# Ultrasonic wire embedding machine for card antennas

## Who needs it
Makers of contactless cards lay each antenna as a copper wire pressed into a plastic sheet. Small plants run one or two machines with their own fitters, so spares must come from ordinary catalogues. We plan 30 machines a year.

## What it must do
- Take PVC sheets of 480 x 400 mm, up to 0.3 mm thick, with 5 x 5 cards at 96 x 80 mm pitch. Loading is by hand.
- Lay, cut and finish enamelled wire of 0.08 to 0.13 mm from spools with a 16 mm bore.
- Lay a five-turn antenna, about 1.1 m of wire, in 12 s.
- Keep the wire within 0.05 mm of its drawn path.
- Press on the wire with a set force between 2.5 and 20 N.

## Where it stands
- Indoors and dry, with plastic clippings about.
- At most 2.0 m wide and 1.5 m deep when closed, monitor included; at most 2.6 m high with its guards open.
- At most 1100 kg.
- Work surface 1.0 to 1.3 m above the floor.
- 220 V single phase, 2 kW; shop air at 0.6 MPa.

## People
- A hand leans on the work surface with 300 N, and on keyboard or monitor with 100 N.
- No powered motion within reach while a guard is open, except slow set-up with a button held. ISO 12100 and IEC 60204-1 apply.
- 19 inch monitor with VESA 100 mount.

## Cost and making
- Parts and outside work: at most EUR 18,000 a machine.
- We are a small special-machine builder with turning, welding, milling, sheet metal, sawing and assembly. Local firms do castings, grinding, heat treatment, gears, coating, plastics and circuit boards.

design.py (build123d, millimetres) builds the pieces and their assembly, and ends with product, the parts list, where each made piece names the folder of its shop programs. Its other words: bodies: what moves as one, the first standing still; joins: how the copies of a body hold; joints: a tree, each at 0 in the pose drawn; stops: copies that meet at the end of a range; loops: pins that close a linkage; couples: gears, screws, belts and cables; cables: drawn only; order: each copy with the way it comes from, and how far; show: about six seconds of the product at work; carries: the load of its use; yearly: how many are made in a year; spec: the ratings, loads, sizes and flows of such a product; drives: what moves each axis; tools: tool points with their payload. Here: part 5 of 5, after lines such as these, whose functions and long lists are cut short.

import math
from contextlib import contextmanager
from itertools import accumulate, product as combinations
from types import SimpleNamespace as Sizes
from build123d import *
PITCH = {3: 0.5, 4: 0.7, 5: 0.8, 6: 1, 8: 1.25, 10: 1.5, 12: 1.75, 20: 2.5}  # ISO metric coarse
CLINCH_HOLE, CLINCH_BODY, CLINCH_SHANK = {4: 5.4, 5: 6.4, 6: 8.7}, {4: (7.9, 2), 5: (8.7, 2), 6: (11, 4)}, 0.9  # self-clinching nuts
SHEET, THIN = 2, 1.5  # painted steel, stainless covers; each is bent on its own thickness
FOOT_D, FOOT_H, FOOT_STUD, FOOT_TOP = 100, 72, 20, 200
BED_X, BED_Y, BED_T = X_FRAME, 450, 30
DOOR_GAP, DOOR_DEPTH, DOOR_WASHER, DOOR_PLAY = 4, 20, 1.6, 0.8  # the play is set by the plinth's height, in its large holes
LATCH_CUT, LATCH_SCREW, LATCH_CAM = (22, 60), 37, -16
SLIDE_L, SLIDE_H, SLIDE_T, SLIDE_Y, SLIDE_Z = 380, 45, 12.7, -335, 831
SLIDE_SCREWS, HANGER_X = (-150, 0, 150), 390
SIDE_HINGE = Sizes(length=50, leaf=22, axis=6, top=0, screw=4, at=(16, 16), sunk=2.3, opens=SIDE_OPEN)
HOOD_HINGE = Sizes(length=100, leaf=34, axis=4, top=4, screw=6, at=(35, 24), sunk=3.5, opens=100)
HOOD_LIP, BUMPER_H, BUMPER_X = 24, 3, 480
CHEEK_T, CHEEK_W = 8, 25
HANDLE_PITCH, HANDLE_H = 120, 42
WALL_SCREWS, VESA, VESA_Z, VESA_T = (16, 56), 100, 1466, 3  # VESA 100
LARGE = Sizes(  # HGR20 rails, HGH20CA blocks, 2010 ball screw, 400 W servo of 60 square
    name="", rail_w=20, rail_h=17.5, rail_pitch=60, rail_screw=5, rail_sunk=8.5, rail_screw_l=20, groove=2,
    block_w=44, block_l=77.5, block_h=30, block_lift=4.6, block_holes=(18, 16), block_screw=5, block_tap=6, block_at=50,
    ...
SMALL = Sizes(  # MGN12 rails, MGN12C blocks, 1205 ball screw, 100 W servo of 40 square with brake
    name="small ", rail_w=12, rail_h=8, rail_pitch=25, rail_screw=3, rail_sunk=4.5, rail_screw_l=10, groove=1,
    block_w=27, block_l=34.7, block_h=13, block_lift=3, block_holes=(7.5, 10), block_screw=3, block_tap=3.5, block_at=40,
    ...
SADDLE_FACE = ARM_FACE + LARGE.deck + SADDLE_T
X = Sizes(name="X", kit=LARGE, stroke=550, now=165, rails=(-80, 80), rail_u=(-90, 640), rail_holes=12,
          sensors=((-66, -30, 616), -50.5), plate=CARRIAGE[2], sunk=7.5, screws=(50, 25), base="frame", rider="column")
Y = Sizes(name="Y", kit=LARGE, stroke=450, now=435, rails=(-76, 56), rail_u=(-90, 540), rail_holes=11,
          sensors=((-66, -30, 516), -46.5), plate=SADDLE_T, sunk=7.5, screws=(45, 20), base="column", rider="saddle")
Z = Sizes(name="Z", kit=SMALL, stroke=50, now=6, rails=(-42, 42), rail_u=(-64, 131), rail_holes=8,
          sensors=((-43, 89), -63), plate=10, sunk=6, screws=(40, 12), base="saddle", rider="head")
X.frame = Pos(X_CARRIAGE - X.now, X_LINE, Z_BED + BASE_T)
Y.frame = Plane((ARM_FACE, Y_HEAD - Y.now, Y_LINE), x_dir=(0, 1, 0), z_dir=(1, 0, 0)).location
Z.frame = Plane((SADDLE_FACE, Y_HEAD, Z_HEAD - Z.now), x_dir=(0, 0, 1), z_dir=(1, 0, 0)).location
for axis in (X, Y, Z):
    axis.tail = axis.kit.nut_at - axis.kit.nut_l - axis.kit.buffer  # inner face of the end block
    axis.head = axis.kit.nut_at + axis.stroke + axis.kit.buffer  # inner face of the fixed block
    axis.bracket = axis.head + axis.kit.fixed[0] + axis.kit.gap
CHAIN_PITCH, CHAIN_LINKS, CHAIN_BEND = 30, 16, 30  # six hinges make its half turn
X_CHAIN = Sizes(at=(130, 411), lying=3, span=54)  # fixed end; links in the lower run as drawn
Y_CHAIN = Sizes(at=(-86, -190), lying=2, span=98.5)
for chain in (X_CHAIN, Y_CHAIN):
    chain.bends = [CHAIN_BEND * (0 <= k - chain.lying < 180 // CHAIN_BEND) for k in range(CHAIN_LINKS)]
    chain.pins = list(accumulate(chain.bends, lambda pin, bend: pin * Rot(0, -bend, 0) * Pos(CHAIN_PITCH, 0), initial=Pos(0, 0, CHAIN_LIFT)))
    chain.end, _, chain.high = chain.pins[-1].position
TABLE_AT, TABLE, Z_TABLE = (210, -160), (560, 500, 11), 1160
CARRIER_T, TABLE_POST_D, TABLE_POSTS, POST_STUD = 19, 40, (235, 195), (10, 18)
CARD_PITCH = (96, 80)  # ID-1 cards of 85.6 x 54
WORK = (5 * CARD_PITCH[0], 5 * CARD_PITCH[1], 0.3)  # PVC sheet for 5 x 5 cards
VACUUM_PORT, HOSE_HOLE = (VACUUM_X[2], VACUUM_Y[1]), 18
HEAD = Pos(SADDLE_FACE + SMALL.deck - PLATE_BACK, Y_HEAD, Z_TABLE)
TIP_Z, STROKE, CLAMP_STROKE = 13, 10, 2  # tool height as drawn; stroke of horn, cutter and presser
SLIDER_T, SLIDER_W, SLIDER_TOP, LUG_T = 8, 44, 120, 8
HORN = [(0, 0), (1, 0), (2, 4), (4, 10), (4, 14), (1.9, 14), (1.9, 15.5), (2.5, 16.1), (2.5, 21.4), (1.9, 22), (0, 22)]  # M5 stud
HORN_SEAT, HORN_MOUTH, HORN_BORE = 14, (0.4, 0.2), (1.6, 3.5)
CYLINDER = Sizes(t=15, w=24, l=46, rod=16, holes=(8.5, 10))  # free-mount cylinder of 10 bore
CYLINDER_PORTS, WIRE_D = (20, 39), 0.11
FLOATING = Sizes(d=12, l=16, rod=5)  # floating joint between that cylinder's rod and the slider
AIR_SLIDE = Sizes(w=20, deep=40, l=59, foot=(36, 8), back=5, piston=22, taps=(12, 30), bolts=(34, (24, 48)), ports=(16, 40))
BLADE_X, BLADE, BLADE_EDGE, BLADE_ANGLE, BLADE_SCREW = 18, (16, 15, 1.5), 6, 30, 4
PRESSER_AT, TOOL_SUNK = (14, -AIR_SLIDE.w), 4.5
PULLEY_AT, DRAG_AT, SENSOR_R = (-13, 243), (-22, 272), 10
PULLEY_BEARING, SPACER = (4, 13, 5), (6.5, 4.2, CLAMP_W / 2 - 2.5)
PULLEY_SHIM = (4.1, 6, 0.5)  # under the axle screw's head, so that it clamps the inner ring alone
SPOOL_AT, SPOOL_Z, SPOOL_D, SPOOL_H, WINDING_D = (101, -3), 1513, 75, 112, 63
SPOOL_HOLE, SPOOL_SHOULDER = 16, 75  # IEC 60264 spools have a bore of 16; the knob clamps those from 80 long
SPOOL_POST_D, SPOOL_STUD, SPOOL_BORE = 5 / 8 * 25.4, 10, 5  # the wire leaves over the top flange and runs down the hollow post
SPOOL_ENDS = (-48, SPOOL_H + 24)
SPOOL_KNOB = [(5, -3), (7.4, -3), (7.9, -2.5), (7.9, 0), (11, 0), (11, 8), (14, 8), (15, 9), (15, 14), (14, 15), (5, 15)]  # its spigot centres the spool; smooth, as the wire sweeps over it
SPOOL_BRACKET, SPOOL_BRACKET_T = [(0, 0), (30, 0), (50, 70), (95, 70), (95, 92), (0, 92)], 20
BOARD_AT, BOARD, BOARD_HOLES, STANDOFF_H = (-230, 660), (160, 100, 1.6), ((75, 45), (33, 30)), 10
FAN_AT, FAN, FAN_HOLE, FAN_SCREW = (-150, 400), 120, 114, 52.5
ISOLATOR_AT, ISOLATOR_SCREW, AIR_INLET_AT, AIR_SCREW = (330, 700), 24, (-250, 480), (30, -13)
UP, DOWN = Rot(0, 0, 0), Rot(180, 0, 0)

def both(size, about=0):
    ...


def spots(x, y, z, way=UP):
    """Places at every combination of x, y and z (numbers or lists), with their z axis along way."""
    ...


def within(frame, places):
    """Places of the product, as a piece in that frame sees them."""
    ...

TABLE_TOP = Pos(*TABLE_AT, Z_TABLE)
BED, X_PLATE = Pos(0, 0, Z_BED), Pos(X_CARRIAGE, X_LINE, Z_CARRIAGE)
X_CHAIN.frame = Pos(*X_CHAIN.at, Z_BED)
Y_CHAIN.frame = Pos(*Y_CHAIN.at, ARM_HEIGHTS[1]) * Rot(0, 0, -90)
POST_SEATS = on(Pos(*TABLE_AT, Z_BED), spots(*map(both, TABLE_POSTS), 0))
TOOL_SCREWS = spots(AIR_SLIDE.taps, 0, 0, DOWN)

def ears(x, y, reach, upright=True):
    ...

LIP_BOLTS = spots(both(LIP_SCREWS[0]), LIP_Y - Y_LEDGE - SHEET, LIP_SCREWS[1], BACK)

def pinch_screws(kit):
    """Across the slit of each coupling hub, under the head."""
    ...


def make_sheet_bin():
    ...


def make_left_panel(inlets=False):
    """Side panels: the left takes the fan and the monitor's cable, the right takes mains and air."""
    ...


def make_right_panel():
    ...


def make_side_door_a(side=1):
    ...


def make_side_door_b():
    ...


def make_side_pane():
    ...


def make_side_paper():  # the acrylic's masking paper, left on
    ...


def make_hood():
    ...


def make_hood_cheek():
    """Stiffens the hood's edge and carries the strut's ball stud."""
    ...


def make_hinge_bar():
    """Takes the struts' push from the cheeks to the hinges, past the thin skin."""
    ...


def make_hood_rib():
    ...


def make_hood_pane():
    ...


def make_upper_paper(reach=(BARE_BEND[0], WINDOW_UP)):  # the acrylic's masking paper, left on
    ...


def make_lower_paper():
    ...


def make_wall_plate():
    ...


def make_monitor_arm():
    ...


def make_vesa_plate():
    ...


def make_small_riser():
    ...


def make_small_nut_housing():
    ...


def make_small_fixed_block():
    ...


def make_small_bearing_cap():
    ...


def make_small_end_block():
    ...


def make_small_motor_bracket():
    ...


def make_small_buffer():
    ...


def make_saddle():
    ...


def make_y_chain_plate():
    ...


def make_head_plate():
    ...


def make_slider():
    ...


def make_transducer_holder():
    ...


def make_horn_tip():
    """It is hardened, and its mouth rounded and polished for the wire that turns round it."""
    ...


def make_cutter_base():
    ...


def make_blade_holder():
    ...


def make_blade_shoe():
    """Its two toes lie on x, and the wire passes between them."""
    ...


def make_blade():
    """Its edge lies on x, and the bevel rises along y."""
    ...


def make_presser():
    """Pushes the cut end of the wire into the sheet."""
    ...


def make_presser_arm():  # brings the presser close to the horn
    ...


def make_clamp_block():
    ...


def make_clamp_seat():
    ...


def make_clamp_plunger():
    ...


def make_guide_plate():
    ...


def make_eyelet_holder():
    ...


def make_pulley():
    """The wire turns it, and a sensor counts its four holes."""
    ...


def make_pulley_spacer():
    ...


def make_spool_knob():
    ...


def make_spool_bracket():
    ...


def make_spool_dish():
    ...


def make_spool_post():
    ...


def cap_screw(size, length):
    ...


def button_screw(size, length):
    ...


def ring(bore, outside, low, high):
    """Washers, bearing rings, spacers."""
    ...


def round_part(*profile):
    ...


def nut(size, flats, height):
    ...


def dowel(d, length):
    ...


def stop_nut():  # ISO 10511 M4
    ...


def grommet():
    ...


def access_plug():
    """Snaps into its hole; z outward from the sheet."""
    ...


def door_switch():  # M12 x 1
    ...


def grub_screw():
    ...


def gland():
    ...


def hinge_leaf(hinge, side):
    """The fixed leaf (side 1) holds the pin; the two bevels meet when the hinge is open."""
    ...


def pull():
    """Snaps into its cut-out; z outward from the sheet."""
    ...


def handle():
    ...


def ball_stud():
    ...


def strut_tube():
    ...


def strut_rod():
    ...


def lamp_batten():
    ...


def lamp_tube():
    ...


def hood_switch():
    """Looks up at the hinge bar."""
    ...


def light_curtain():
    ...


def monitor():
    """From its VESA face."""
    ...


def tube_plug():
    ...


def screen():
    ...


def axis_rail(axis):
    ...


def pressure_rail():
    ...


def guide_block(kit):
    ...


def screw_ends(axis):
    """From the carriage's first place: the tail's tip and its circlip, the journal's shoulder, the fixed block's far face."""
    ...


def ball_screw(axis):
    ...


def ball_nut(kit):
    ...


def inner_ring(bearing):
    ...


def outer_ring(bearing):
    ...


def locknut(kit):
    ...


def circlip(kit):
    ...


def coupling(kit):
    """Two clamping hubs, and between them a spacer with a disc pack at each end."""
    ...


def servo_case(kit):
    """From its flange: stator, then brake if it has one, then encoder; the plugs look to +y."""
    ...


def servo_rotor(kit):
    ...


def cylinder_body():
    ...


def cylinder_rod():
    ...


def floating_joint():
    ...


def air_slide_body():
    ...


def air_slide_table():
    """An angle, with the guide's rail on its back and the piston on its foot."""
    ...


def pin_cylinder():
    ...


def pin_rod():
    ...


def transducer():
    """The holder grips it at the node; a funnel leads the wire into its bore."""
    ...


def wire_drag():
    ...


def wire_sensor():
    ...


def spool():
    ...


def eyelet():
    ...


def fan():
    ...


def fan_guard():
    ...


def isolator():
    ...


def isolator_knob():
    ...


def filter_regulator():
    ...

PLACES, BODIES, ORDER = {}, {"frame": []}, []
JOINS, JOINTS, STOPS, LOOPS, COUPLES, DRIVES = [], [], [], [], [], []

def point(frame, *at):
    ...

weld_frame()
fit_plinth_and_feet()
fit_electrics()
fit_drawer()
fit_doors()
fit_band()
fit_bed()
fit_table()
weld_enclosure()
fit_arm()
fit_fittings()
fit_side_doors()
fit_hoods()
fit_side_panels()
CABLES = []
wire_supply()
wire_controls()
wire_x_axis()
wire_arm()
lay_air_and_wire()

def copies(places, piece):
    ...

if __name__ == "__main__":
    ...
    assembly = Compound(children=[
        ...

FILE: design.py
        *copies(PLACES["Y rail"], axis_rail(Y)),  # Y rail
        PLACES["Y ball screw"][0] * ball_screw(Y),  # Y ball screw-1
        PLACES["Y ball nut"][0] * ball_nut(LARGE),  # Y ball nut-1
        PLACES["Saddle"][0] * make_saddle(),  # Saddle-1
        *copies(PLACES["Z rail"], axis_rail(Z)),  # Z rail
        *copies(PLACES["Small guide block"], guide_block(SMALL)),  # Small guide block
        *copies(PLACES["Dowel 3x8"], dowel(*SMALL.dowel)),  # Dowel 3x8
        PLACES["Z ball screw"][0] * ball_screw(Z),  # Z ball screw-1
        PLACES["Z ball nut"][0] * ball_nut(SMALL),  # Z ball nut-1
        PLACES["Small nut housing"][0] * make_small_nut_housing(),  # Small nut housing-1
        PLACES["Small fixed block"][0] * make_small_fixed_block(),  # Small fixed block-1
        *copies(PLACES["Small buffer"], make_small_buffer()),  # Small buffer
        *copies(PLACES["Small thrust bearing inner"], inner_ring(SMALL.bearing)),  # Small thrust bearing inner
        *copies(PLACES["Small thrust bearing outer"], outer_ring(SMALL.bearing)),  # Small thrust bearing outer
        PLACES["Small bearing cap"][0] * make_small_bearing_cap(),  # Small bearing cap-1
        PLACES["Small locknut"][0] * locknut(SMALL),  # Small locknut-1
        PLACES["Small end block"][0] * make_small_end_block(),  # Small end block-1
        PLACES["Small tail bearing inner"][0] * inner_ring(SMALL.tail_bearing),  # Small tail bearing inner-1
        PLACES["Small tail bearing outer"][0] * outer_ring(SMALL.tail_bearing),  # Small tail bearing outer-1
        PLACES["Small circlip"][0] * circlip(SMALL),  # Small circlip-1
        PLACES["Small coupling"][0] * coupling(SMALL),  # Small coupling-1
        PLACES["Small motor bracket"][0] * make_small_motor_bracket(),  # Small motor bracket-1
        PLACES["Small servo case"][0] * servo_case(SMALL),  # Small servo case-1
        PLACES["Small servo rotor"][0] * servo_rotor(SMALL),  # Small servo rotor-1
        *copies(PLACES["Small riser"], make_small_riser()),  # Small riser
        PLACES["Clamp block"][0] * make_clamp_block(),  # Clamp block-1
        PLACES["Clamp seat"][0] * make_clamp_seat(),  # Clamp seat-1
        PLACES["Pin cylinder"][0] * pin_cylinder(),  # Pin cylinder-1
        PLACES["Pin cylinder rod"][0] * pin_rod(),  # Pin cylinder rod-1
        PLACES["Clamp plunger"][0] * make_clamp_plunger(),  # Clamp plunger-1
        PLACES["Guide plate"][0] * make_guide_plate(),  # Guide plate-1
        PLACES["Wire sensor"][0] * wire_sensor(),  # Wire sensor-1
        PLACES["Sensor nut"][0] * nut(5, 8, 2.5),  # Sensor nut-1
        PLACES["Wire drag"][0] * wire_drag(),  # Wire drag-1
        PLACES["Pulley spacer"][0] * make_pulley_spacer(),  # Pulley spacer-1
        PLACES["Pulley"][0] * make_pulley(),  # Pulley-1
        PLACES["Pulley bearing inner"][0] * inner_ring(PULLEY_BEARING),  # Pulley bearing inner-1
        PLACES["Pulley bearing outer"][0] * outer_ring(PULLEY_BEARING),  # Pulley bearing outer-1
        PLACES["Pulley shim"][0] * ring(*PULLEY_SHIM[:2], 0, PULLEY_SHIM[2]),  # Pulley shim-1
        PLACES["Eyelet holder"][0] * make_eyelet_holder(),  # Eyelet holder-1
        PLACES["Head plate"][0] * make_head_plate(),  # Head plate-1
        PLACES["Pressure rail"][0] * pressure_rail(),  # Pressure rail-1
        PLACES["Slider"][0] * make_slider(),  # Slider-1
        PLACES["Transducer holder"][0] * make_transducer_holder(),  # Transducer holder-1
        PLACES["Floating joint"][0] * floating_joint(),  # Floating joint-1
        PLACES["Cylinder body"][0] * cylinder_body(),  # Cylinder body-1
        PLACES["Cylinder rod"][0] * cylinder_rod(),  # Cylinder rod-1
        PLACES["Transducer"][0] * transducer(),  # Transducer-1
        PLACES["Horn tip"][0] * make_horn_tip(),  # Horn tip-1
        *copies(PLACES["Grub screw"], grub_screw()),  # Grub screw
        PLACES["Cutter base"][0] * make_cutter_base(),  # Cutter base-1
        *copies(PLACES["Air slide body"], air_slide_body()),  # Air slide body
        *copies(PLACES["Air slide table"], air_slide_table()),  # Air slide table
        PLACES["Blade holder"][0] * make_blade_holder(),  # Blade holder-1
        PLACES["Blade shoe"][0] * make_blade_shoe(),  # Blade shoe-1
        PLACES["Blade"][0] * make_blade(),  # Blade-1
        PLACES["Presser arm"][0] * make_presser_arm(),  # Presser arm-1
        PLACES["Presser"][0] * make_presser(),  # Presser-1
        PLACES["Spool bracket"][0] * make_spool_bracket(),  # Spool bracket-1
        PLACES["Y chain plate"][0] * make_y_chain_plate(),  # Y chain plate-1
        PLACES["Spool dish"][0] * make_spool_dish(),  # Spool dish-1
        PLACES["Spool post"][0] * make_spool_post(),  # Spool post-1
        *copies(PLACES["Eyelet"], eyelet()),  # Eyelet
        PLACES["Spool"][0] * spool(),  # Spool-1
        PLACES["Copper wire"][0] * ring(40, WINDING_D, 3, SPOOL_H - 6),  # Copper wire-1
        PLACES["Spool knob"][0] * make_spool_knob(),  # Spool knob-1
        *copies(PLACES["Grommet"], grommet()),  # Grommet
        PLACES["Lamp batten"][0] * lamp_batten(),  # Lamp batten-1
        PLACES["Lamp tube"][0] * lamp_tube(),  # Lamp tube-1
        *copies(PLACES["Stop nut"], stop_nut()),  # Stop nut
        *copies(PLACES["Hood switch"], hood_switch()),  # Hood switch
        *copies(PLACES["Access plug"], access_plug()),  # Access plug
        PLACES["Sheet bin"][0] * make_sheet_bin(),  # Sheet bin-1
        *copies(PLACES["Light curtain"], light_curtain()),  # Light curtain
        PLACES["Wall plate"][0] * make_wall_plate(),  # Wall plate-1
        PLACES["Monitor arm"][0] * make_monitor_arm(),  # Monitor arm-1
        PLACES["VESA plate"][0] * make_vesa_plate(),  # VESA plate-1
        PLACES["Tube plug"][0] * tube_plug(),  # Tube plug-1
        PLACES["Monitor"][0] * monitor(),  # Monitor-1
        PLACES["Screen"][0] * screen(),  # Screen-1
        *copies(PLACES["Door switch"], door_switch()),  # Door switch
        *copies(PLACES["Switch nut"], nut(12, 17, 4)),  # Switch nut
        *copies(PLACES["Side door A"], make_side_door_a()),  # Side door A
        *copies(PLACES["Side pane"], make_side_pane()),  # Side pane
        *copies(PLACES["Side paper"], make_side_paper()),  # Side paper
        *copies(PLACES["Side pull"], pull()),  # Side pull
        *copies(PLACES["Side hinge fixed leaf"], hinge_leaf(SIDE_HINGE, 1)),  # Side hinge fixed leaf
        *copies(PLACES["Side hinge moving leaf"], hinge_leaf(SIDE_HINGE, -1)),  # Side hinge moving leaf
        *copies(PLACES["Side door B"], make_side_door_b()),  # Side door B
        *copies(PLACES["Hood"], make_hood()),  # Hood
        *copies(PLACES["Hinge bar"], make_hinge_bar()),  # Hinge bar
        *copies(PLACES["Hood rib"], make_hood_rib()),  # Hood rib
        *copies(PLACES["Hood cheek"], make_hood_cheek()),  # Hood cheek
        *copies(PLACES["Hood pane"], make_hood_pane()),  # Hood pane
        *copies(PLACES["Upper paper"], make_upper_paper()),  # Upper paper
        *copies(PLACES["Lower paper"], make_lower_paper()),  # Lower paper
        *copies(PLACES["Ball stud"], ball_stud()),  # Ball stud
        *copies(PLACES["Handle"], handle()),  # Handle
        *copies(PLACES["Bumper"], round_part((0, -BUMPER_H), (4.2, -BUMPER_H), (5, 0), (0, 0))),  # Bumper
        *copies(PLACES["Hood hinge fixed leaf"], hinge_leaf(HOOD_HINGE, 1)),  # Hood hinge fixed leaf
        *copies(PLACES["Hood hinge moving leaf"], hinge_leaf(HOOD_HINGE, -1)),  # Hood hinge moving leaf
        *copies(PLACES["Gas strut rod"], strut_rod()),  # Gas strut rod
        *copies(PLACES["Gas strut tube"], strut_tube()),  # Gas strut tube
        PLACES["Left panel"][0] * make_left_panel(),  # Left panel-1
        *copies(PLACES["Gland"], gland()),  # Gland
        *copies(PLACES["Gland nut"], nut(16, 22, 5)),  # Gland nut
        PLACES["Fan"][0] * fan(),  # Fan-1
        PLACES["Fan guard"][0] * fan_guard(),  # Fan guard-1
        PLACES["Right panel"][0] * make_right_panel(),  # Right panel-1
        PLACES["Isolator"][0] * isolator(),  # Isolator-1
        PLACES["Isolator knob"][0] * isolator_knob(),  # Isolator knob-1
        PLACES["Filter regulator"][0] * filter_regulator(),  # Filter regulator-1
        *copies(PLACES["Button screw M3x6"], button_screw(3, 6)),  # Button screw M3x6
        *copies(PLACES["Button screw M3x8"], button_screw(3, 8)),  # Button screw M3x8
        *copies(PLACES["Button screw M4x6"], button_screw(4, 6)),  # Button screw M4x6
        *copies(PLACES["Button screw M4x8"], button_screw(4, 8)),  # Button screw M4x8
        *copies(PLACES["Button screw M4x10"], button_screw(4, 10)),  # Button screw M4x10
        *copies(PLACES["Button screw M4x12"], button_screw(4, 12)),  # Button screw M4x12
        *copies(PLACES["Button screw M4x16"], button_screw(4, 16)),  # Button screw M4x16
        PLACES["Button screw M4x20"][0] * button_screw(4, 20),  # Button screw M4x20-1
        *copies(PLACES["Button screw M5x8"], button_screw(5, 8)),  # Button screw M5x8
        *copies(PLACES["Button screw M6x12"], button_screw(6, 12)),  # Button screw M6x12
        *copies(PLACES["Button screw M6x16"], button_screw(6, 16)),  # Button screw M6x16
        *copies(PLACES["Cap screw M3x8"], cap_screw(3, 8)),  # Cap screw M3x8
        *copies(PLACES["Cap screw M3x10"], cap_screw(3, 10)),  # Cap screw M3x10
        *copies(PLACES["Cap screw M3x12"], cap_screw(3, 12)),  # Cap screw M3x12
        *copies(PLACES["Cap screw M3x20"], cap_screw(3, 20)),  # Cap screw M3x20
        *copies(PLACES["Cap screw M3x40"], cap_screw(3, 40)),  # Cap screw M3x40
        *copies(PLACES["Cap screw M4x10"], cap_screw(4, 10)),  # Cap screw M4x10
        *copies(PLACES["Cap screw M4x12"], cap_screw(4, 12)),  # Cap screw M4x12
        *copies(PLACES["Cap screw M4x14"], cap_screw(4, 14)),  # Cap screw M4x14
        *copies(PLACES["Cap screw M4x16"], cap_screw(4, 16)),  # Cap screw M4x16
        *copies(PLACES["Cap screw M4x45"], cap_screw(4, 45)),  # Cap screw M4x45
        *copies(PLACES["Cap screw M4x50"], cap_screw(4, 50)),  # Cap screw M4x50
        *copies(PLACES["Cap screw M5x14"], cap_screw(5, 14)),  # Cap screw M5x14
        *copies(PLACES["Cap screw M5x16"], cap_screw(5, 16)),  # Cap screw M5x16
        *copies(PLACES["Cap screw M5x20"], cap_screw(5, 20)),  # Cap screw M5x20
        *copies(PLACES["Cap screw M5x25"], cap_screw(5, 25)),  # Cap screw M5x25
        *copies(PLACES["Cap screw M5x45"], cap_screw(5, 45)),  # Cap screw M5x45
        *copies(PLACES["Cap screw M5x50"], cap_screw(5, 50)),  # Cap screw M5x50
        *copies(PLACES["Cap screw M6x12"], cap_screw(6, 12)),  # Cap screw M6x12
        *copies(PLACES["Cap screw M6x20"], cap_screw(6, 20)),  # Cap screw M6x20
        *copies(PLACES["Cap screw M6x25"], cap_screw(6, 25)),  # Cap screw M6x25
        *copies(PLACES["Cap screw M6x65"], cap_screw(6, 65)),  # Cap screw M6x65
        *copies(PLACES["Cap screw M8x25"], cap_screw(8, 25)),  # Cap screw M8x25
        *copies(PLACES["Cap screw M8x40"], cap_screw(8, 40)),  # Cap screw M8x40
        *copies(PLACES["Cap screw M8x60"], cap_screw(8, 60)),  # Cap screw M8x60
        *copies(PLACES["Cap screw M10x60"], cap_screw(10, 60)),  # Cap screw M10x60
        *copies(PLACES["Cap screw M12x40"], cap_screw(12, 40)),  # Cap screw M12x40
    ])

CREAM, BLUE = "#b4b4a4 paint", "#2578a8 paint"
ALUMINIUM, MILD, COLD_ROLLED, STAINLESS = "aluminium 6061-T6", "mild steel S235", "steel DC01", "stainless steel 304"
MADE = {
    (MILD, CREAM): ["Leg", "Long rail", "Side rail", "Beam", "Lintel", "Panel post", "Mullion", "Foot plate", "Bed pad", "Strut boss", "Backing plate"],
    (COLD_ROLLED, CREAM): ["Floor", "Corner post", "Front apron", "Rear apron", "Door", "Latch door", "Left panel", "Right panel", "Left hanger", "Right hanger",
                           "Left wall", "Right wall", "Post face", "Post liner", "Post cheek", "Side sill", "Sill", "Roof"],
    (COLD_ROLLED, BLUE): ["Plinth corner", "Front plinth", "Side plinth", "Front band", "Rear band", "Side band", "Drawer front", "Drawer tray", "Side door A", "Side door B", "Hood"],
    (MILD, BLUE): ["Hood cheek", "Hinge bar", "Hood rib"],
    (MILD, "dark grey paint"): ["Wall plate", "Monitor arm", "VESA plate"],
    (MILD, "nickel"): ["Bed", "X base", "Arm", "Arm rib"],
    ("galvanised steel DX51D", "zinc steel"): ["Mounting panel"],
    (STAINLESS, "stainless steel"): ["Button plate", "X cover", "Cover bracket", "Skirt", "Table", "Presser", "Clamp seat", "Clamp plunger", "Spool post", "Pulley spacer", "Blade shoe", "Sheet bin"],
    (ALUMINIUM, "aluminium"): ["Riser", "Small riser", "Nut housing", "Small nut housing", "X carriage", "Column", "Saddle", "X chain plate", "Y chain plate", "Table post", "Table carrier",
                               "Head plate", "Slider", "Transducer holder", "Cutter base", "Blade holder", "Clamp block", "Guide plate", "Pulley", "Spool bracket", "Spool dish", "Spool knob",
                               "Presser arm", "Eyelet holder"],
    (ALUMINIUM, "black anodised aluminium"): ["Fixed block", "Small fixed block", "Bearing cap", "Small bearing cap", "End block", "Small end block", "Motor bracket", "Small motor bracket"],
    ("acrylic", "clear"): ["Hood pane", "Side pane"],
    ("card", "#c9ab66 paint"): ["Upper paper", "Lower paper", "Side paper"],
    ("rubber NBR", "black rubber"): ["Buffer", "Small buffer"],
    ("alloy steel 42CrMo4", "steel"): ["Horn tip"],
    ("tool steel O1", "steel"): ["Blade"],
    ("FR4", "green"): ["Breakout board"],
}


def thread(d, places, start, end, male=False, pitch=None):
    """Threads between two heights on the z of each place."""
    return [{"male": male, "d": d, "pitch": pitch or PITCH[d], "from": point(p, 0, 0, start), "to": point(p, 0, 0, end)} for p in places]


def bought(name, finish, grams, material="steel", threads=(), **more):
    return {"bought": name, "finish": finish, "material": material, "grams": grams, **({"threads": list(threads)} if threads else {}), **more}


def kit_parts(kit, watts, block, bearing, tail, grams):
    part, servo = (lambda name: (kit.name + name).capitalize()), f"AC servo motor 220 V {watts} W 3000 rpm with 17-bit encoder" + " and 24 V brake" * (kit is SMALL)
    return {
        part("guide block"): bought(f"linear guide block {block}, preloaded", "steel", grams[0], threads=thread(kit.block_screw, spots(*map(both, kit.block_holes), kit.block_h), 0, -kit.block_tap)),
        part("thrust bearing inner"): bought(f"angular contact ball bearing {bearing}", "steel", grams[1]),
        part("thrust bearing outer"): bought(f"angular contact ball bearing {bearing}", "steel", 2 * grams[1]),
        part("tail bearing inner"): {"bought": f"BEARING {tail}"},
        part("tail bearing outer"): {"bought": f"BEARING {tail}"},
        part("locknut"): bought(f"bearing locknut M{kit.bearing[0]}x1 with set screw", "blackened steel", 2 * grams[1], threads=thread(kit.bearing[0], [UP], 0, kit.locknut[1], pitch=1)),
        part("circlip"): bought(f"circlip DIN 471 {kit.tail_bearing[0]}", "blackened steel", kit.tail_bearing[0] / 25, "spring steel", flexible=True),
        part("coupling"): bought(f"clamping double-disc coupling {kit.shaft_end} x {kit.motor_shaft[0]}", "aluminium", grams[2], "aluminium",
                                 thread(kit.pinch[0], pinch_screws(kit), -kit.pinch[0] - 0.5, -kit.pinch[1] - 1)),
        part("servo case"): bought(servo, "#2b2c30 paint" if kit is LARGE else "aluminium", grams[3], "aluminium"),
        part("servo rotor"): bought(servo, "steel", grams[4]),
    }


def axis_parts(axis, rail, grams):
    kit, face = axis.kit, screw_ends(axis)[-1]
    screw = f"ground ball screw {kit.screw_d} x {kit.lead} with flanged nut, {axis.stroke} stroke"
    return {
        f"{axis.name} rail": bought(f"linear guide rail {rail} x {axis.rail_u[1] - axis.rail_u[0]}", "steel", grams[0]),
        f"{axis.name} ball screw": bought(screw, "steel", grams[1], threads=thread(kit.bearing[0], [UP], face, face + kit.locknut[1] + 1, True, 1)),
        f"{axis.name} ball nut": bought(screw, "steel", grams[2]),
    }


CONTROL = thread(22, [UP], 0, -16, True, 1)
BOUGHT = {
    **{name: {"bought": f"{'ISO4762' if name.startswith('Cap') else 'ISO7380'} {name.split()[-1]}"} for name in PLACES if name.startswith(("Cap screw", "Button screw"))},
    **{f"Clinch nut M{size}": {"bought": f"CLINCH M{size}"} for size in CLINCH_HOLE},
    "Clinch stud": {"bought": "STUD M4x12"}, "Stop nut": {"bought": "ISO10511 M4"}, "Sensor nut": {"bought": "ISO4035 M5"},
    "Bush": bought("rubber sleeve grommet 25 x 30", "black rubber", 4, "rubber EPDM"), "Large bush": bought("rubber sleeve grommet 50 x 30", "black rubber", 8, "rubber EPDM"),
    "Eyelet": bought("flared ceramic wire eyelet 2 x 5", "white plastic", 0.4, "ceramic"),
    "Earth washer": bought("toothed lock washer DIN 6798 6.4", "zinc steel", 0.35), "Grommet": bought("rubber grommet 18 x 2", "black rubber", 1, "rubber EPDM"),
    "Standoff": {"bought": f"STANDOFF M3x{STANDOFF_H}"}, "Grub screw": {"bought": "ISO4026 M4x5"},
    "Earth stud": {"bought": "STUD M6x16"}, "Earth nut": {"bought": "ISO4032 M6"}, "Foot nut": {"bought": "ISO4032 M20"},
    **{name: {"bought": f"ISO2338 {name.split()[-1]}"} for name in PLACES if name.startswith("Dowel")}, "Locating pin": {"bought": "ISO2338 4x12"},
    "Shim": bought("slotted shim 20 x 20 for M6, from a set of 0.5 to 4", "stainless steel", 5, "stainless steel"), "Large washer": bought("large washer ISO 7093 M6", "zinc steel", 2.8),
    "Access plug": bought("snap-in blanking plug 26 x 60", "light grey plastic", 4, "PA6"),
    "Door washer": {"bought": "ISO7089 M6"}, "Bumper": {"bought": "FOOT 10x3"}, "Rocker switch": {"bought": "SWITCH rocker", "finish": "#7a1c1c plastic"},
    "Gland": {"bought": "GLAND M16"},
    "Gland nut": bought("gland locknut M16x1.5", "grey plastic", 2, "PA6", thread(16, [UP], 0, 5, pitch=1.5)),
    "Pivot nut": bought("hexagon weld nut M6, bare", "steel", 3, threads=thread(6, [UP], 0, 5.2)),
    "Pivot screw": bought("shoulder screw ISO 7379 8 x 8, M6", "blackened steel", 10, threads=thread(6, [UP], -8, -17, True)),
    "Foot": bought("levelling foot 100, M20, rubber sole", "chrome", 1500, threads=thread(20, [UP], FOOT_H + 16, FOOT_TOP, True)),
    "Door magnet": bought("ferrite pot magnet 12 x 18 with M4 stud, 10 N", "nickel", 15, threads=thread(4, [UP], 0, -6, True)),
    "Latch": bought("flush cabinet latch with detent", "#9aa3a8 paint", 130, "zinc", thread(4, ears(0, 0, LATCH_SCREW), 0, -4.5)),
    "Latch cam": bought("flush cabinet latch with detent", "zinc steel", 30),
    "Drawer pull": bought("snap-in recessed pull 110 x 40", "#a4a8aa plastic", 20, "ABS"),
    "Side pull": bought("snap-in recessed pull 110 x 40, blue", "#2578a8 plastic", 20, "ABS"),
    "Slide channel": bought("ball bearing drawer slide 45 x 380 with hold-in", "zinc steel", 280, threads=thread(4, spots(SLIDE_SCREWS, 0, 0), 0, 4)),
    "Slide runner": bought("ball bearing drawer slide 45 x 380 with hold-in", "zinc steel", 170, threads=thread(4, spots(SLIDE_SCREWS, 0, SLIDE_T), 0, -8)),
    "Keyboard": bought("wireless keyboard", "black plastic", 500, "ABS"), "Mouse": bought("wireless mouse", "black plastic", 80, "ABS"),
    "Stop button": bought("push button 22 mm, red, square, 24 V", "#9c2028 plastic", 40, "PA6", CONTROL),
    "Start button": bought("push button 22 mm, green, 24 V", "#14805a plastic", 40, "PA6", CONTROL),
    "Selector": bought("lockable selector switch 22 mm, two channels, 24 V", "black plastic", 45, "PA6", CONTROL),
    "Emergency stop": bought("emergency stop button 22 mm, two channels, 24 V", "#e0282c plastic", 60, "PA6", CONTROL),
    "Button nut": bought("ring nut M22x1", "black plastic", 3, "PA6", thread(22, [UP], 0, 6, pitch=1)),
    "Handle": bought("bridge handle 120, M6", "black plastic", 60, "PA6-GF30", thread(6, ears(0, 0, HANDLE_PITCH / 2, upright=False), 0, 14)),
    **{f"{name} {leaf} leaf": bought(f"stop hinge {hinge.length} long, {hinge.opens} degrees", "dark grey paint", hinge.length, "zinc")
       for name, hinge in (("Side hinge", SIDE_HINGE), ("Hood hinge", HOOD_HINGE)) for leaf in ("fixed", "moving")},
    "Ball stud": bought("ball stud 10, M8", "zinc steel", 12, threads=thread(8, [UP], 0, -CHEEK_T, True)),
    "Gas strut tube": bought("gas spring 8/18, 140 stroke, 365 long, 500 N", "#33343a paint", 150), "Gas strut rod": bought("gas spring 8/18, 140 stroke, 365 long, 500 N", "chrome", 85),
    "Lamp batten": bought("LED batten lamp 24 V 9 W", "light grey paint", 350), "Lamp tube": bought("LED batten lamp 24 V 9 W", "white plastic", 110, "PC"),
    "Hood switch": bought("inductive safety switch 24 V, two channels, on to 8 mm", "grey plastic", 110, "PBT-GF30"),
    "Lip switch": bought("flush inductive safety switch 24 V, two channels, on to 3 mm, off from 7 mm", "yellow plastic", 60, "PBT-GF30", thread(4, LIP_BOLTS, 0, -8)),
    "Door switch": bought("inductive safety switch M12 x 1, 24 V, two channels, 4 mm", "nickel", 25, "brass", thread(12, [UP], -24, DOOR_DEPTH - SHEET - 3, True, 1)),
    "Switch nut": bought("sensor nut M12 x 1", "nickel", 4, "brass", thread(12, [UP], 0, 4, pitch=1)),
    "Light curtain": bought("safety light curtain bar 490, 24 V 3 W", "#b79c1e paint", 600, "aluminium"),
    "Monitor": bought("19 inch monitor 220 V 25 W, VESA 100", "black plastic", 2200, "ABS", thread(4, spots(both(VESA / 2), both(VESA / 2), 0), 0, 10)),
    "Tube plug": bought("ribbed plug for 80 x 30 tube", "black plastic", 14, "LDPE"),
    "Screen": bought("19 inch monitor 220 V 25 W, VESA 100", "#5a78c8 plastic", 900, "glass"),
    **kit_parts(LARGE, 400, "HGH20CA", 7002, 6002, (300, 11, 85, 1000, 300)),
    **kit_parts(SMALL, 100, "MGN12C", 7000, 608, (34, 7, 18, 560, 110)),
    **axis_parts(X, "HGR20", (1610, 1750, 380)), **axis_parts(Y, "HGR20", (1390, 1500, 380)), **axis_parts(Z, "MGN12", (127, 120, 120)),
    "Pressure rail": bought("linear guide rail MGN12 x 60", "steel", 39),
    "Sensor box": bought("sensor junction box 24 V with two M12 sockets", "light grey plastic", 70, "PBT-GF30"),
    "Proximity sensor": bought("flat inductive proximity sensor 24 V NPN", "black plastic", 8, "PBT-GF30"),

    **{name: bought("drag chain 15 x 38, 16 links, with end brackets", "black plastic", 12, "PA6") for name in ("Chain link", "Fixed chain bracket", "Moving chain bracket")},
    "Cylinder body": bought("free-mount air cylinder 10 x 10, low friction, with 24 V end switch", "aluminium", 38, "aluminium"),
    "Cylinder rod": bought("free-mount air cylinder 10 x 10, low friction, with 24 V end switch", "stainless steel", 7, "stainless steel", thread(4, [UP], -CYLINDER.rod, 10 - CYLINDER.rod, True)),
    "Floating joint": bought("floating joint M4, 0.5 of float", "nickel", 10, threads=thread(4, [UP], 0, -LUG_T, True) + thread(4, [UP], FLOATING.l, FLOATING.l - FLOATING.rod - 1)),
    "Air slide body": bought("slide table air cylinder 10 x 10 with ball guide for 1.7 N m, throttles and 24 V end switch", "aluminium", 90, "aluminium"),
    "Air slide table": bought("slide table air cylinder 10 x 10 with ball guide for 1.7 N m, throttles and 24 V end switch", "nickel", 50, threads=thread(4, TOOL_SCREWS, 0, 0.5 - AIR_SLIDE.foot[1])),
    "Pin cylinder": bought("pin air cylinder 6 x 5, spring return", "nickel", 12, "brass", thread(10, [UP], 0, -9, True, 1)),
    "Pin cylinder rod": bought("pin air cylinder 6 x 5, spring return", "stainless steel", 2, "stainless steel", thread(3, [UP], -12, -18.5, True)),
    "Transducer": bought("ultrasonic transducer 70 kHz 100 W with wire bore", "#2e3038 paint", 190, "titanium", thread(5, [UP], TIP_Z + HORN_SEAT, TIP_Z + HORN_SEAT + 10)),
    "Air fitting": bought("push-in fitting M5 for 4 mm tube", "nickel", 4, "brass", thread(5, [UP], 0, -4, True)),
    "Wire drag": bought("disc wire tensioner with spring, M4", "nickel", 15, threads=thread(4, [UP], 0, -6, True)),
    "Wire sensor": bought("reflective photoelectric sensor M5, 24 V", "nickel", 4, "brass", thread(5, [UP], -18, 6, True)),
    "Pulley bearing inner": {"bought": "BEARING 624"}, "Pulley bearing outer": {"bought": "BEARING 624"},
    "Pulley shim": bought("shim washer 4 x 6 x 0.5", "stainless steel", 0.06, "stainless steel"),
    "Spool": bought("spool of enamelled copper wire 0.11", "white plastic", 70, "PS"), "Copper wire": bought("spool of enamelled copper wire 0.11", "copper", 1000, "copper"),
    "Work sheet": bought("PVC card core sheet 480 x 400 x 0.3", "white plastic", 78, "PVC", prop=True),
    "Servo drive": bought("AC servo drive 220 V 400 W, 8.4 A peak, with safe torque off", "#c8c8c4 plastic", 1000, "PC"),
    "Z servo drive": bought("AC servo drive 220 V 100 W, 3 A peak, with safe torque off", "#c8c8c4 plastic", 900, "PC"),
    "Mains filter": bought("mains filter 250 V 16 A", "zinc steel", 350),
    "DIN rail": bought("DIN rail TS35 x 500", "zinc steel", 170),
    "Terminal strip": bought("terminal blocks 4 mm2 with earth terminals, 8 poles", "grey plastic", 120, "PA6"),
    "Power supply": bought("power supply 220 V to 24 V 5 A", "aluminium", 600, "aluminium"),
    "Safety relay": bought("configurable safety relay 24 V, two channels, with delayed outputs, feedback loop and manual reset", "yellow plastic", 420, "PA6"),
    "Contactor": bought("contactor 250 V 18 A with mirror contact, 24 V coil", "grey plastic", 480, "PA6"),
    "Breaker": bought("circuit breaker 2 poles C10", "white plastic", 220, "PA6"),
    "Valve manifold": bought("manifold of five solenoid valves 24 V 1 W between two supply plates", "aluminium", 620, "aluminium"),
    "Dump valve": bought("monitored 3/2 safety dump valve 24 V 2 W, on a supply block with pressure switch", "aluminium", 480, "aluminium"),
    "Force regulator": bought("proportional pressure regulator 0 to 0.5 MPa, 24 V 3 W", "grey plastic", 260, "aluminium"),
    "Balance regulator": bought("precision pressure regulator, relieving, set to 0.15 MPa", "grey plastic", 140, "aluminium"),
    "Vacuum ejector": bought("vacuum ejector with its own valve and pressure switch 24 V", "black plastic", 90, "PBT-GF30"),
    "PC": bought("industrial PC 220 V 250 W with motion card", "#34353a paint", 9500),
    "Generator": bought("ultrasonic generator 70 kHz, 220 V 150 W", "light grey paint", 4500),
    "Fan": bought("fan 120 x 25, 24 V 3 W", "black plastic", 150, "PBT-GF30", thread(4, spots(both(FAN_SCREW), both(FAN_SCREW), 0), 0, -25)),
    "Fan guard": bought("fan guard 120 with filter mat", "black plastic", 45, "ABS"),
    "Isolator": bought("main switch body 2 poles 250 V 25 A", "grey plastic", 140, "PA6", thread(4, ears(0, 0, ISOLATOR_SCREW), 0, -12)),
    "Isolator knob": bought("main switch handle, lockable", "#d0282c plastic", 40, "PA6"),
    "Filter regulator": bought("filter regulator G1/4 with shut-off valve", "light grey paint", 320, "aluminium"),
}
PLANNED = {  # threads that the machines will cut
    "Horn tip": thread(5, [UP], HORN[-5][1], HORN[-1][1], True),
    "Table post": thread(POST_STUD[0], [UP], -4, -POST_STUD[1], True), "Bed": thread(POST_STUD[0], within(BED, POST_SEATS), 0, -BED_T),
    "Spool post": thread(SPOOL_STUD, [UP], -4, SPOOL_ENDS[0], True) + thread(SPOOL_STUD, [UP], SPOOL_SHOULDER + 4, SPOOL_ENDS[1], True),
    "Spool knob": thread(SPOOL_STUD, [UP], SPOOL_KNOB[0][1], SPOOL_KNOB[-1][1]),
    "Spool bracket": thread(SPOOL_STUD, [Pos(SPOOL_AT[0] - SADDLE_FACE, 0, SPOOL_BRACKET[-1][1])], 0, SPOOL_BRACKET[2][1] - SPOOL_BRACKET[-1][1]),
}

SHOW, POSE = [], {"X": 0, "Y": 0}


def chain_pose(axis, chain, travel):
    first = chain.lying + travel / (2 * CHAIN_PITCH)
    bent = lambda k: CHAIN_BEND * max(0, min(k + 1, first + 180 / CHAIN_BEND) - max(k, first))
    return {f"{axis.name} link {k + 1}": round(bent(k) - chain.bends[k], 2) for k in range(1, CHAIN_LINKS - 1)}


def glide(x, y, seconds, feed=0):
    """A straight move of X and Y, link by link of the chains; feed: wire drawn over the pulley for each mm."""
    start, run = Vector(POSE["X"], POSE["Y"]), Vector(x - POSE["X"], y - POSE["Y"])
    count = math.ceil(run.length / 40)
    for k in range(1, count + 1):
        POSE["X"], POSE["Y"], _ = (round(v, 2) for v in start + run * (k / count))
        POSE["pulley"] = round(POSE.get("pulley", 0) + math.degrees(feed * run.length / count / -PULLEY_AT[0]))
        SHOW.append({"move": {**POSE, **chain_pose(X, X_CHAIN, POSE["X"]), **chain_pose(Y, Y_CHAIN, -POSE["Y"])}, "seconds": round(seconds / count, 3), "steady": True})


def stroke(seconds, **joints):
    SHOW.append({"move": joints, "seconds": seconds})


CARD = [middle - 2 * pitch - home for middle, pitch, home in zip(TABLE_AT, CARD_PITCH, HEAD.position)]
COIL, WORK_Z, SHORT = (38, 22), -4, 12
TOUCH = TIP_Z + WORK_Z - WORK[2] - WIRE_D  # horn and presser land on the wire, and the blade's shoe on the sheet, with 1.3 of their stroke left
stroke(0.4, Z=40)
glide(X.stroke - X.now - SHORT, SHORT - Y.now, 1.2)
glide(CARD[0] - COIL[0], CARD[1] - COIL[1], 1.3)
stroke(0.5, Z=WORK_Z, pressure=TOUCH)
for turn, (a, b) in combinations(range(2), ((1, -1), (1, 1), (-1, 1), (-1, -1))):
    glide(CARD[0] + a * (COIL[0] - turn), CARD[1] + b * (COIL[1] - turn - (a < 0 and b < 0)), 0.25, feed=1)
for x, y in ((COIL[0] - 2, 2 - COIL[1]), (COIL[0] - 2, 0), (0, 0)):
    glide(CARD[0] + x, CARD[1] + y, 0.2, feed=1)
stroke(0.2, clamp=CLAMP_STROKE, cutter=TOUCH + WIRE_D)
stroke(0.15, cutter=0, pressure=0)
glide(POSE["X"] + BLADE_X - PRESSER_AT[0], POSE["Y"] - PRESSER_AT[1], 0.15)
stroke(0.15, presser=TOUCH)
stroke(0.45, clamp=0, presser=0, Z=40)
glide(SHORT - X.now, Y.stroke - Y.now - SHORT, 1)
glide(0, 0, 0.45)
stroke(0.4, Z=0)

product = {
    "name": "Ultrasonic wire embedding machine",
    "yearly": 30,
    "pieces": {**{name: {"folder": name.lower().replace(" ", "_"), "material": material, "finish": finish, **({"threads": PLANNED[name]} if name in PLANNED else {})}
                  for (material, finish), names in MADE.items() for name in names}, **BOUGHT},
    "bodies": BODIES, "joins": JOINS, "joints": JOINTS, "stops": STOPS, "loops": LOOPS, "couples": COUPLES,
    "drives": DRIVES,
    "tools": [{"on": "Horn tip-1", "at": point(HEAD, 0, 0, TIP_Z), "payload_kg": 2}],  # the horn presses with 20 N at most
    # Rails
    #   220 V AC, 10 A, 1 mm2: gland, main switch, breaker, filter, terminal strip. From there the three servo drives, the PC (with the monitor) and the 24 V supply.
    #   220 V AC, 1 A, switched: contactor to the generator. Its third pole carries the brake's 24 V.
    #   24 V DC, 5 A: to the safety relay with its guards, contactor and dump valve (1.3 A), the lamp by its rocker (0.4 A) and the breakout board (0.9 A, fused at 2), which feeds sensors, ejector, brake and fan.
    #   24 V DC, 0.3 A, switched: from the safety relay to the common of the manifold's valves, which has no other feed; the board switches their minus ends.
    #   Air, 0.5 MPa: filter regulator to the dump valve's block, which feeds the ejector and the balance regulator; through that valve to the manifold. Its valves: force regulator, cutter, presser, clamp, cooling.
    # The horn's slide weighs 4 N, and 0.15 MPa under its piston lift 10 N; 0.11 to 0.33 MPa from the force regulator above press the tip with 2.5 to 20 N.
    # X and Y motor (2.8 A, 8.4 A peak): 400 W drives, 4 x 0.75 mm2. Z motor (1 A, 3 A peak) and brake (0.3 A, board output): 100 W drive, 6 x 0.5 mm2.
    # Encoders: each to its drive by a screened cable. Step, direction and alarm: motion card, board, drives. Y's go through the X chain, Z's through both.
    # Opto inputs of the board: limit and home sensors of X and Y, Z's home and head-down sensors, wire sensor, horn up, cutter and presser up (in series), air pressure,
    # vacuum, start, stop, selector, vacuum rocker and the safety relay's report. X and Y travel only with air, and with the tools up that aren't at work.
    # The safety relay needs all of these: emergency stop released, four side doors shut, both hoods shut, rear light curtain clear. None stands in for another.
    # A hood is shut when its lip switch and its roof switch both say so. The lip switch is off from 1.2 degrees, with 8 mm between lip and sill.
    # With the selector locked at set-up, the front hood may be up: the axes then move only while the start button is held, at 30 mm/s.
    # A stop opens the dump valve and the valves' common at once, so cutter, presser and clamp go slack, the horn lifts, and the sheet stays held. The drives brake the axes;
    # 0.2 s later the relay takes both channels of their safe torque off, and drops the contactor with the generator and the Z brake. The drives keep their mains and their position.
    # The red button's second contact resets the relay, but only if the contactor's mirror contact and the dump valve's spool switch have fallen back.
    # Valves, ejector, generator's trigger: transistor outputs of the board. Force regulator: 0 to 10 V from the motion card. Fan: board, always on.
    # Transducer: generator, coaxial cable through both chains. Earth: terminal strip to the frame, the isolator's panel and the cabinet doors; motors by their cables.
    "cables": CABLES,
    "order": ORDER,
    "show": SHOW,
    "carries": [{"on": ["Drawer tray-1"], "newtons": 100}, {"on": ["Table-1"], "newtons": 300}],  # hands on the keyboard; a hand on the table
    "spec": {"grams": 950000, "volts": 220, "watts": 2000, "mates": [["VESA plate-1", f"VESA {VESA}"]],
             "flows": [{"of": "air", "bar": 0.6, "in": point(TABLE_TOP, *VACUUM_PORT, -3), "out": point(TABLE_TOP, *VACUUM_PORT, -TABLE[2] - 8), "bore": 2}]},
}
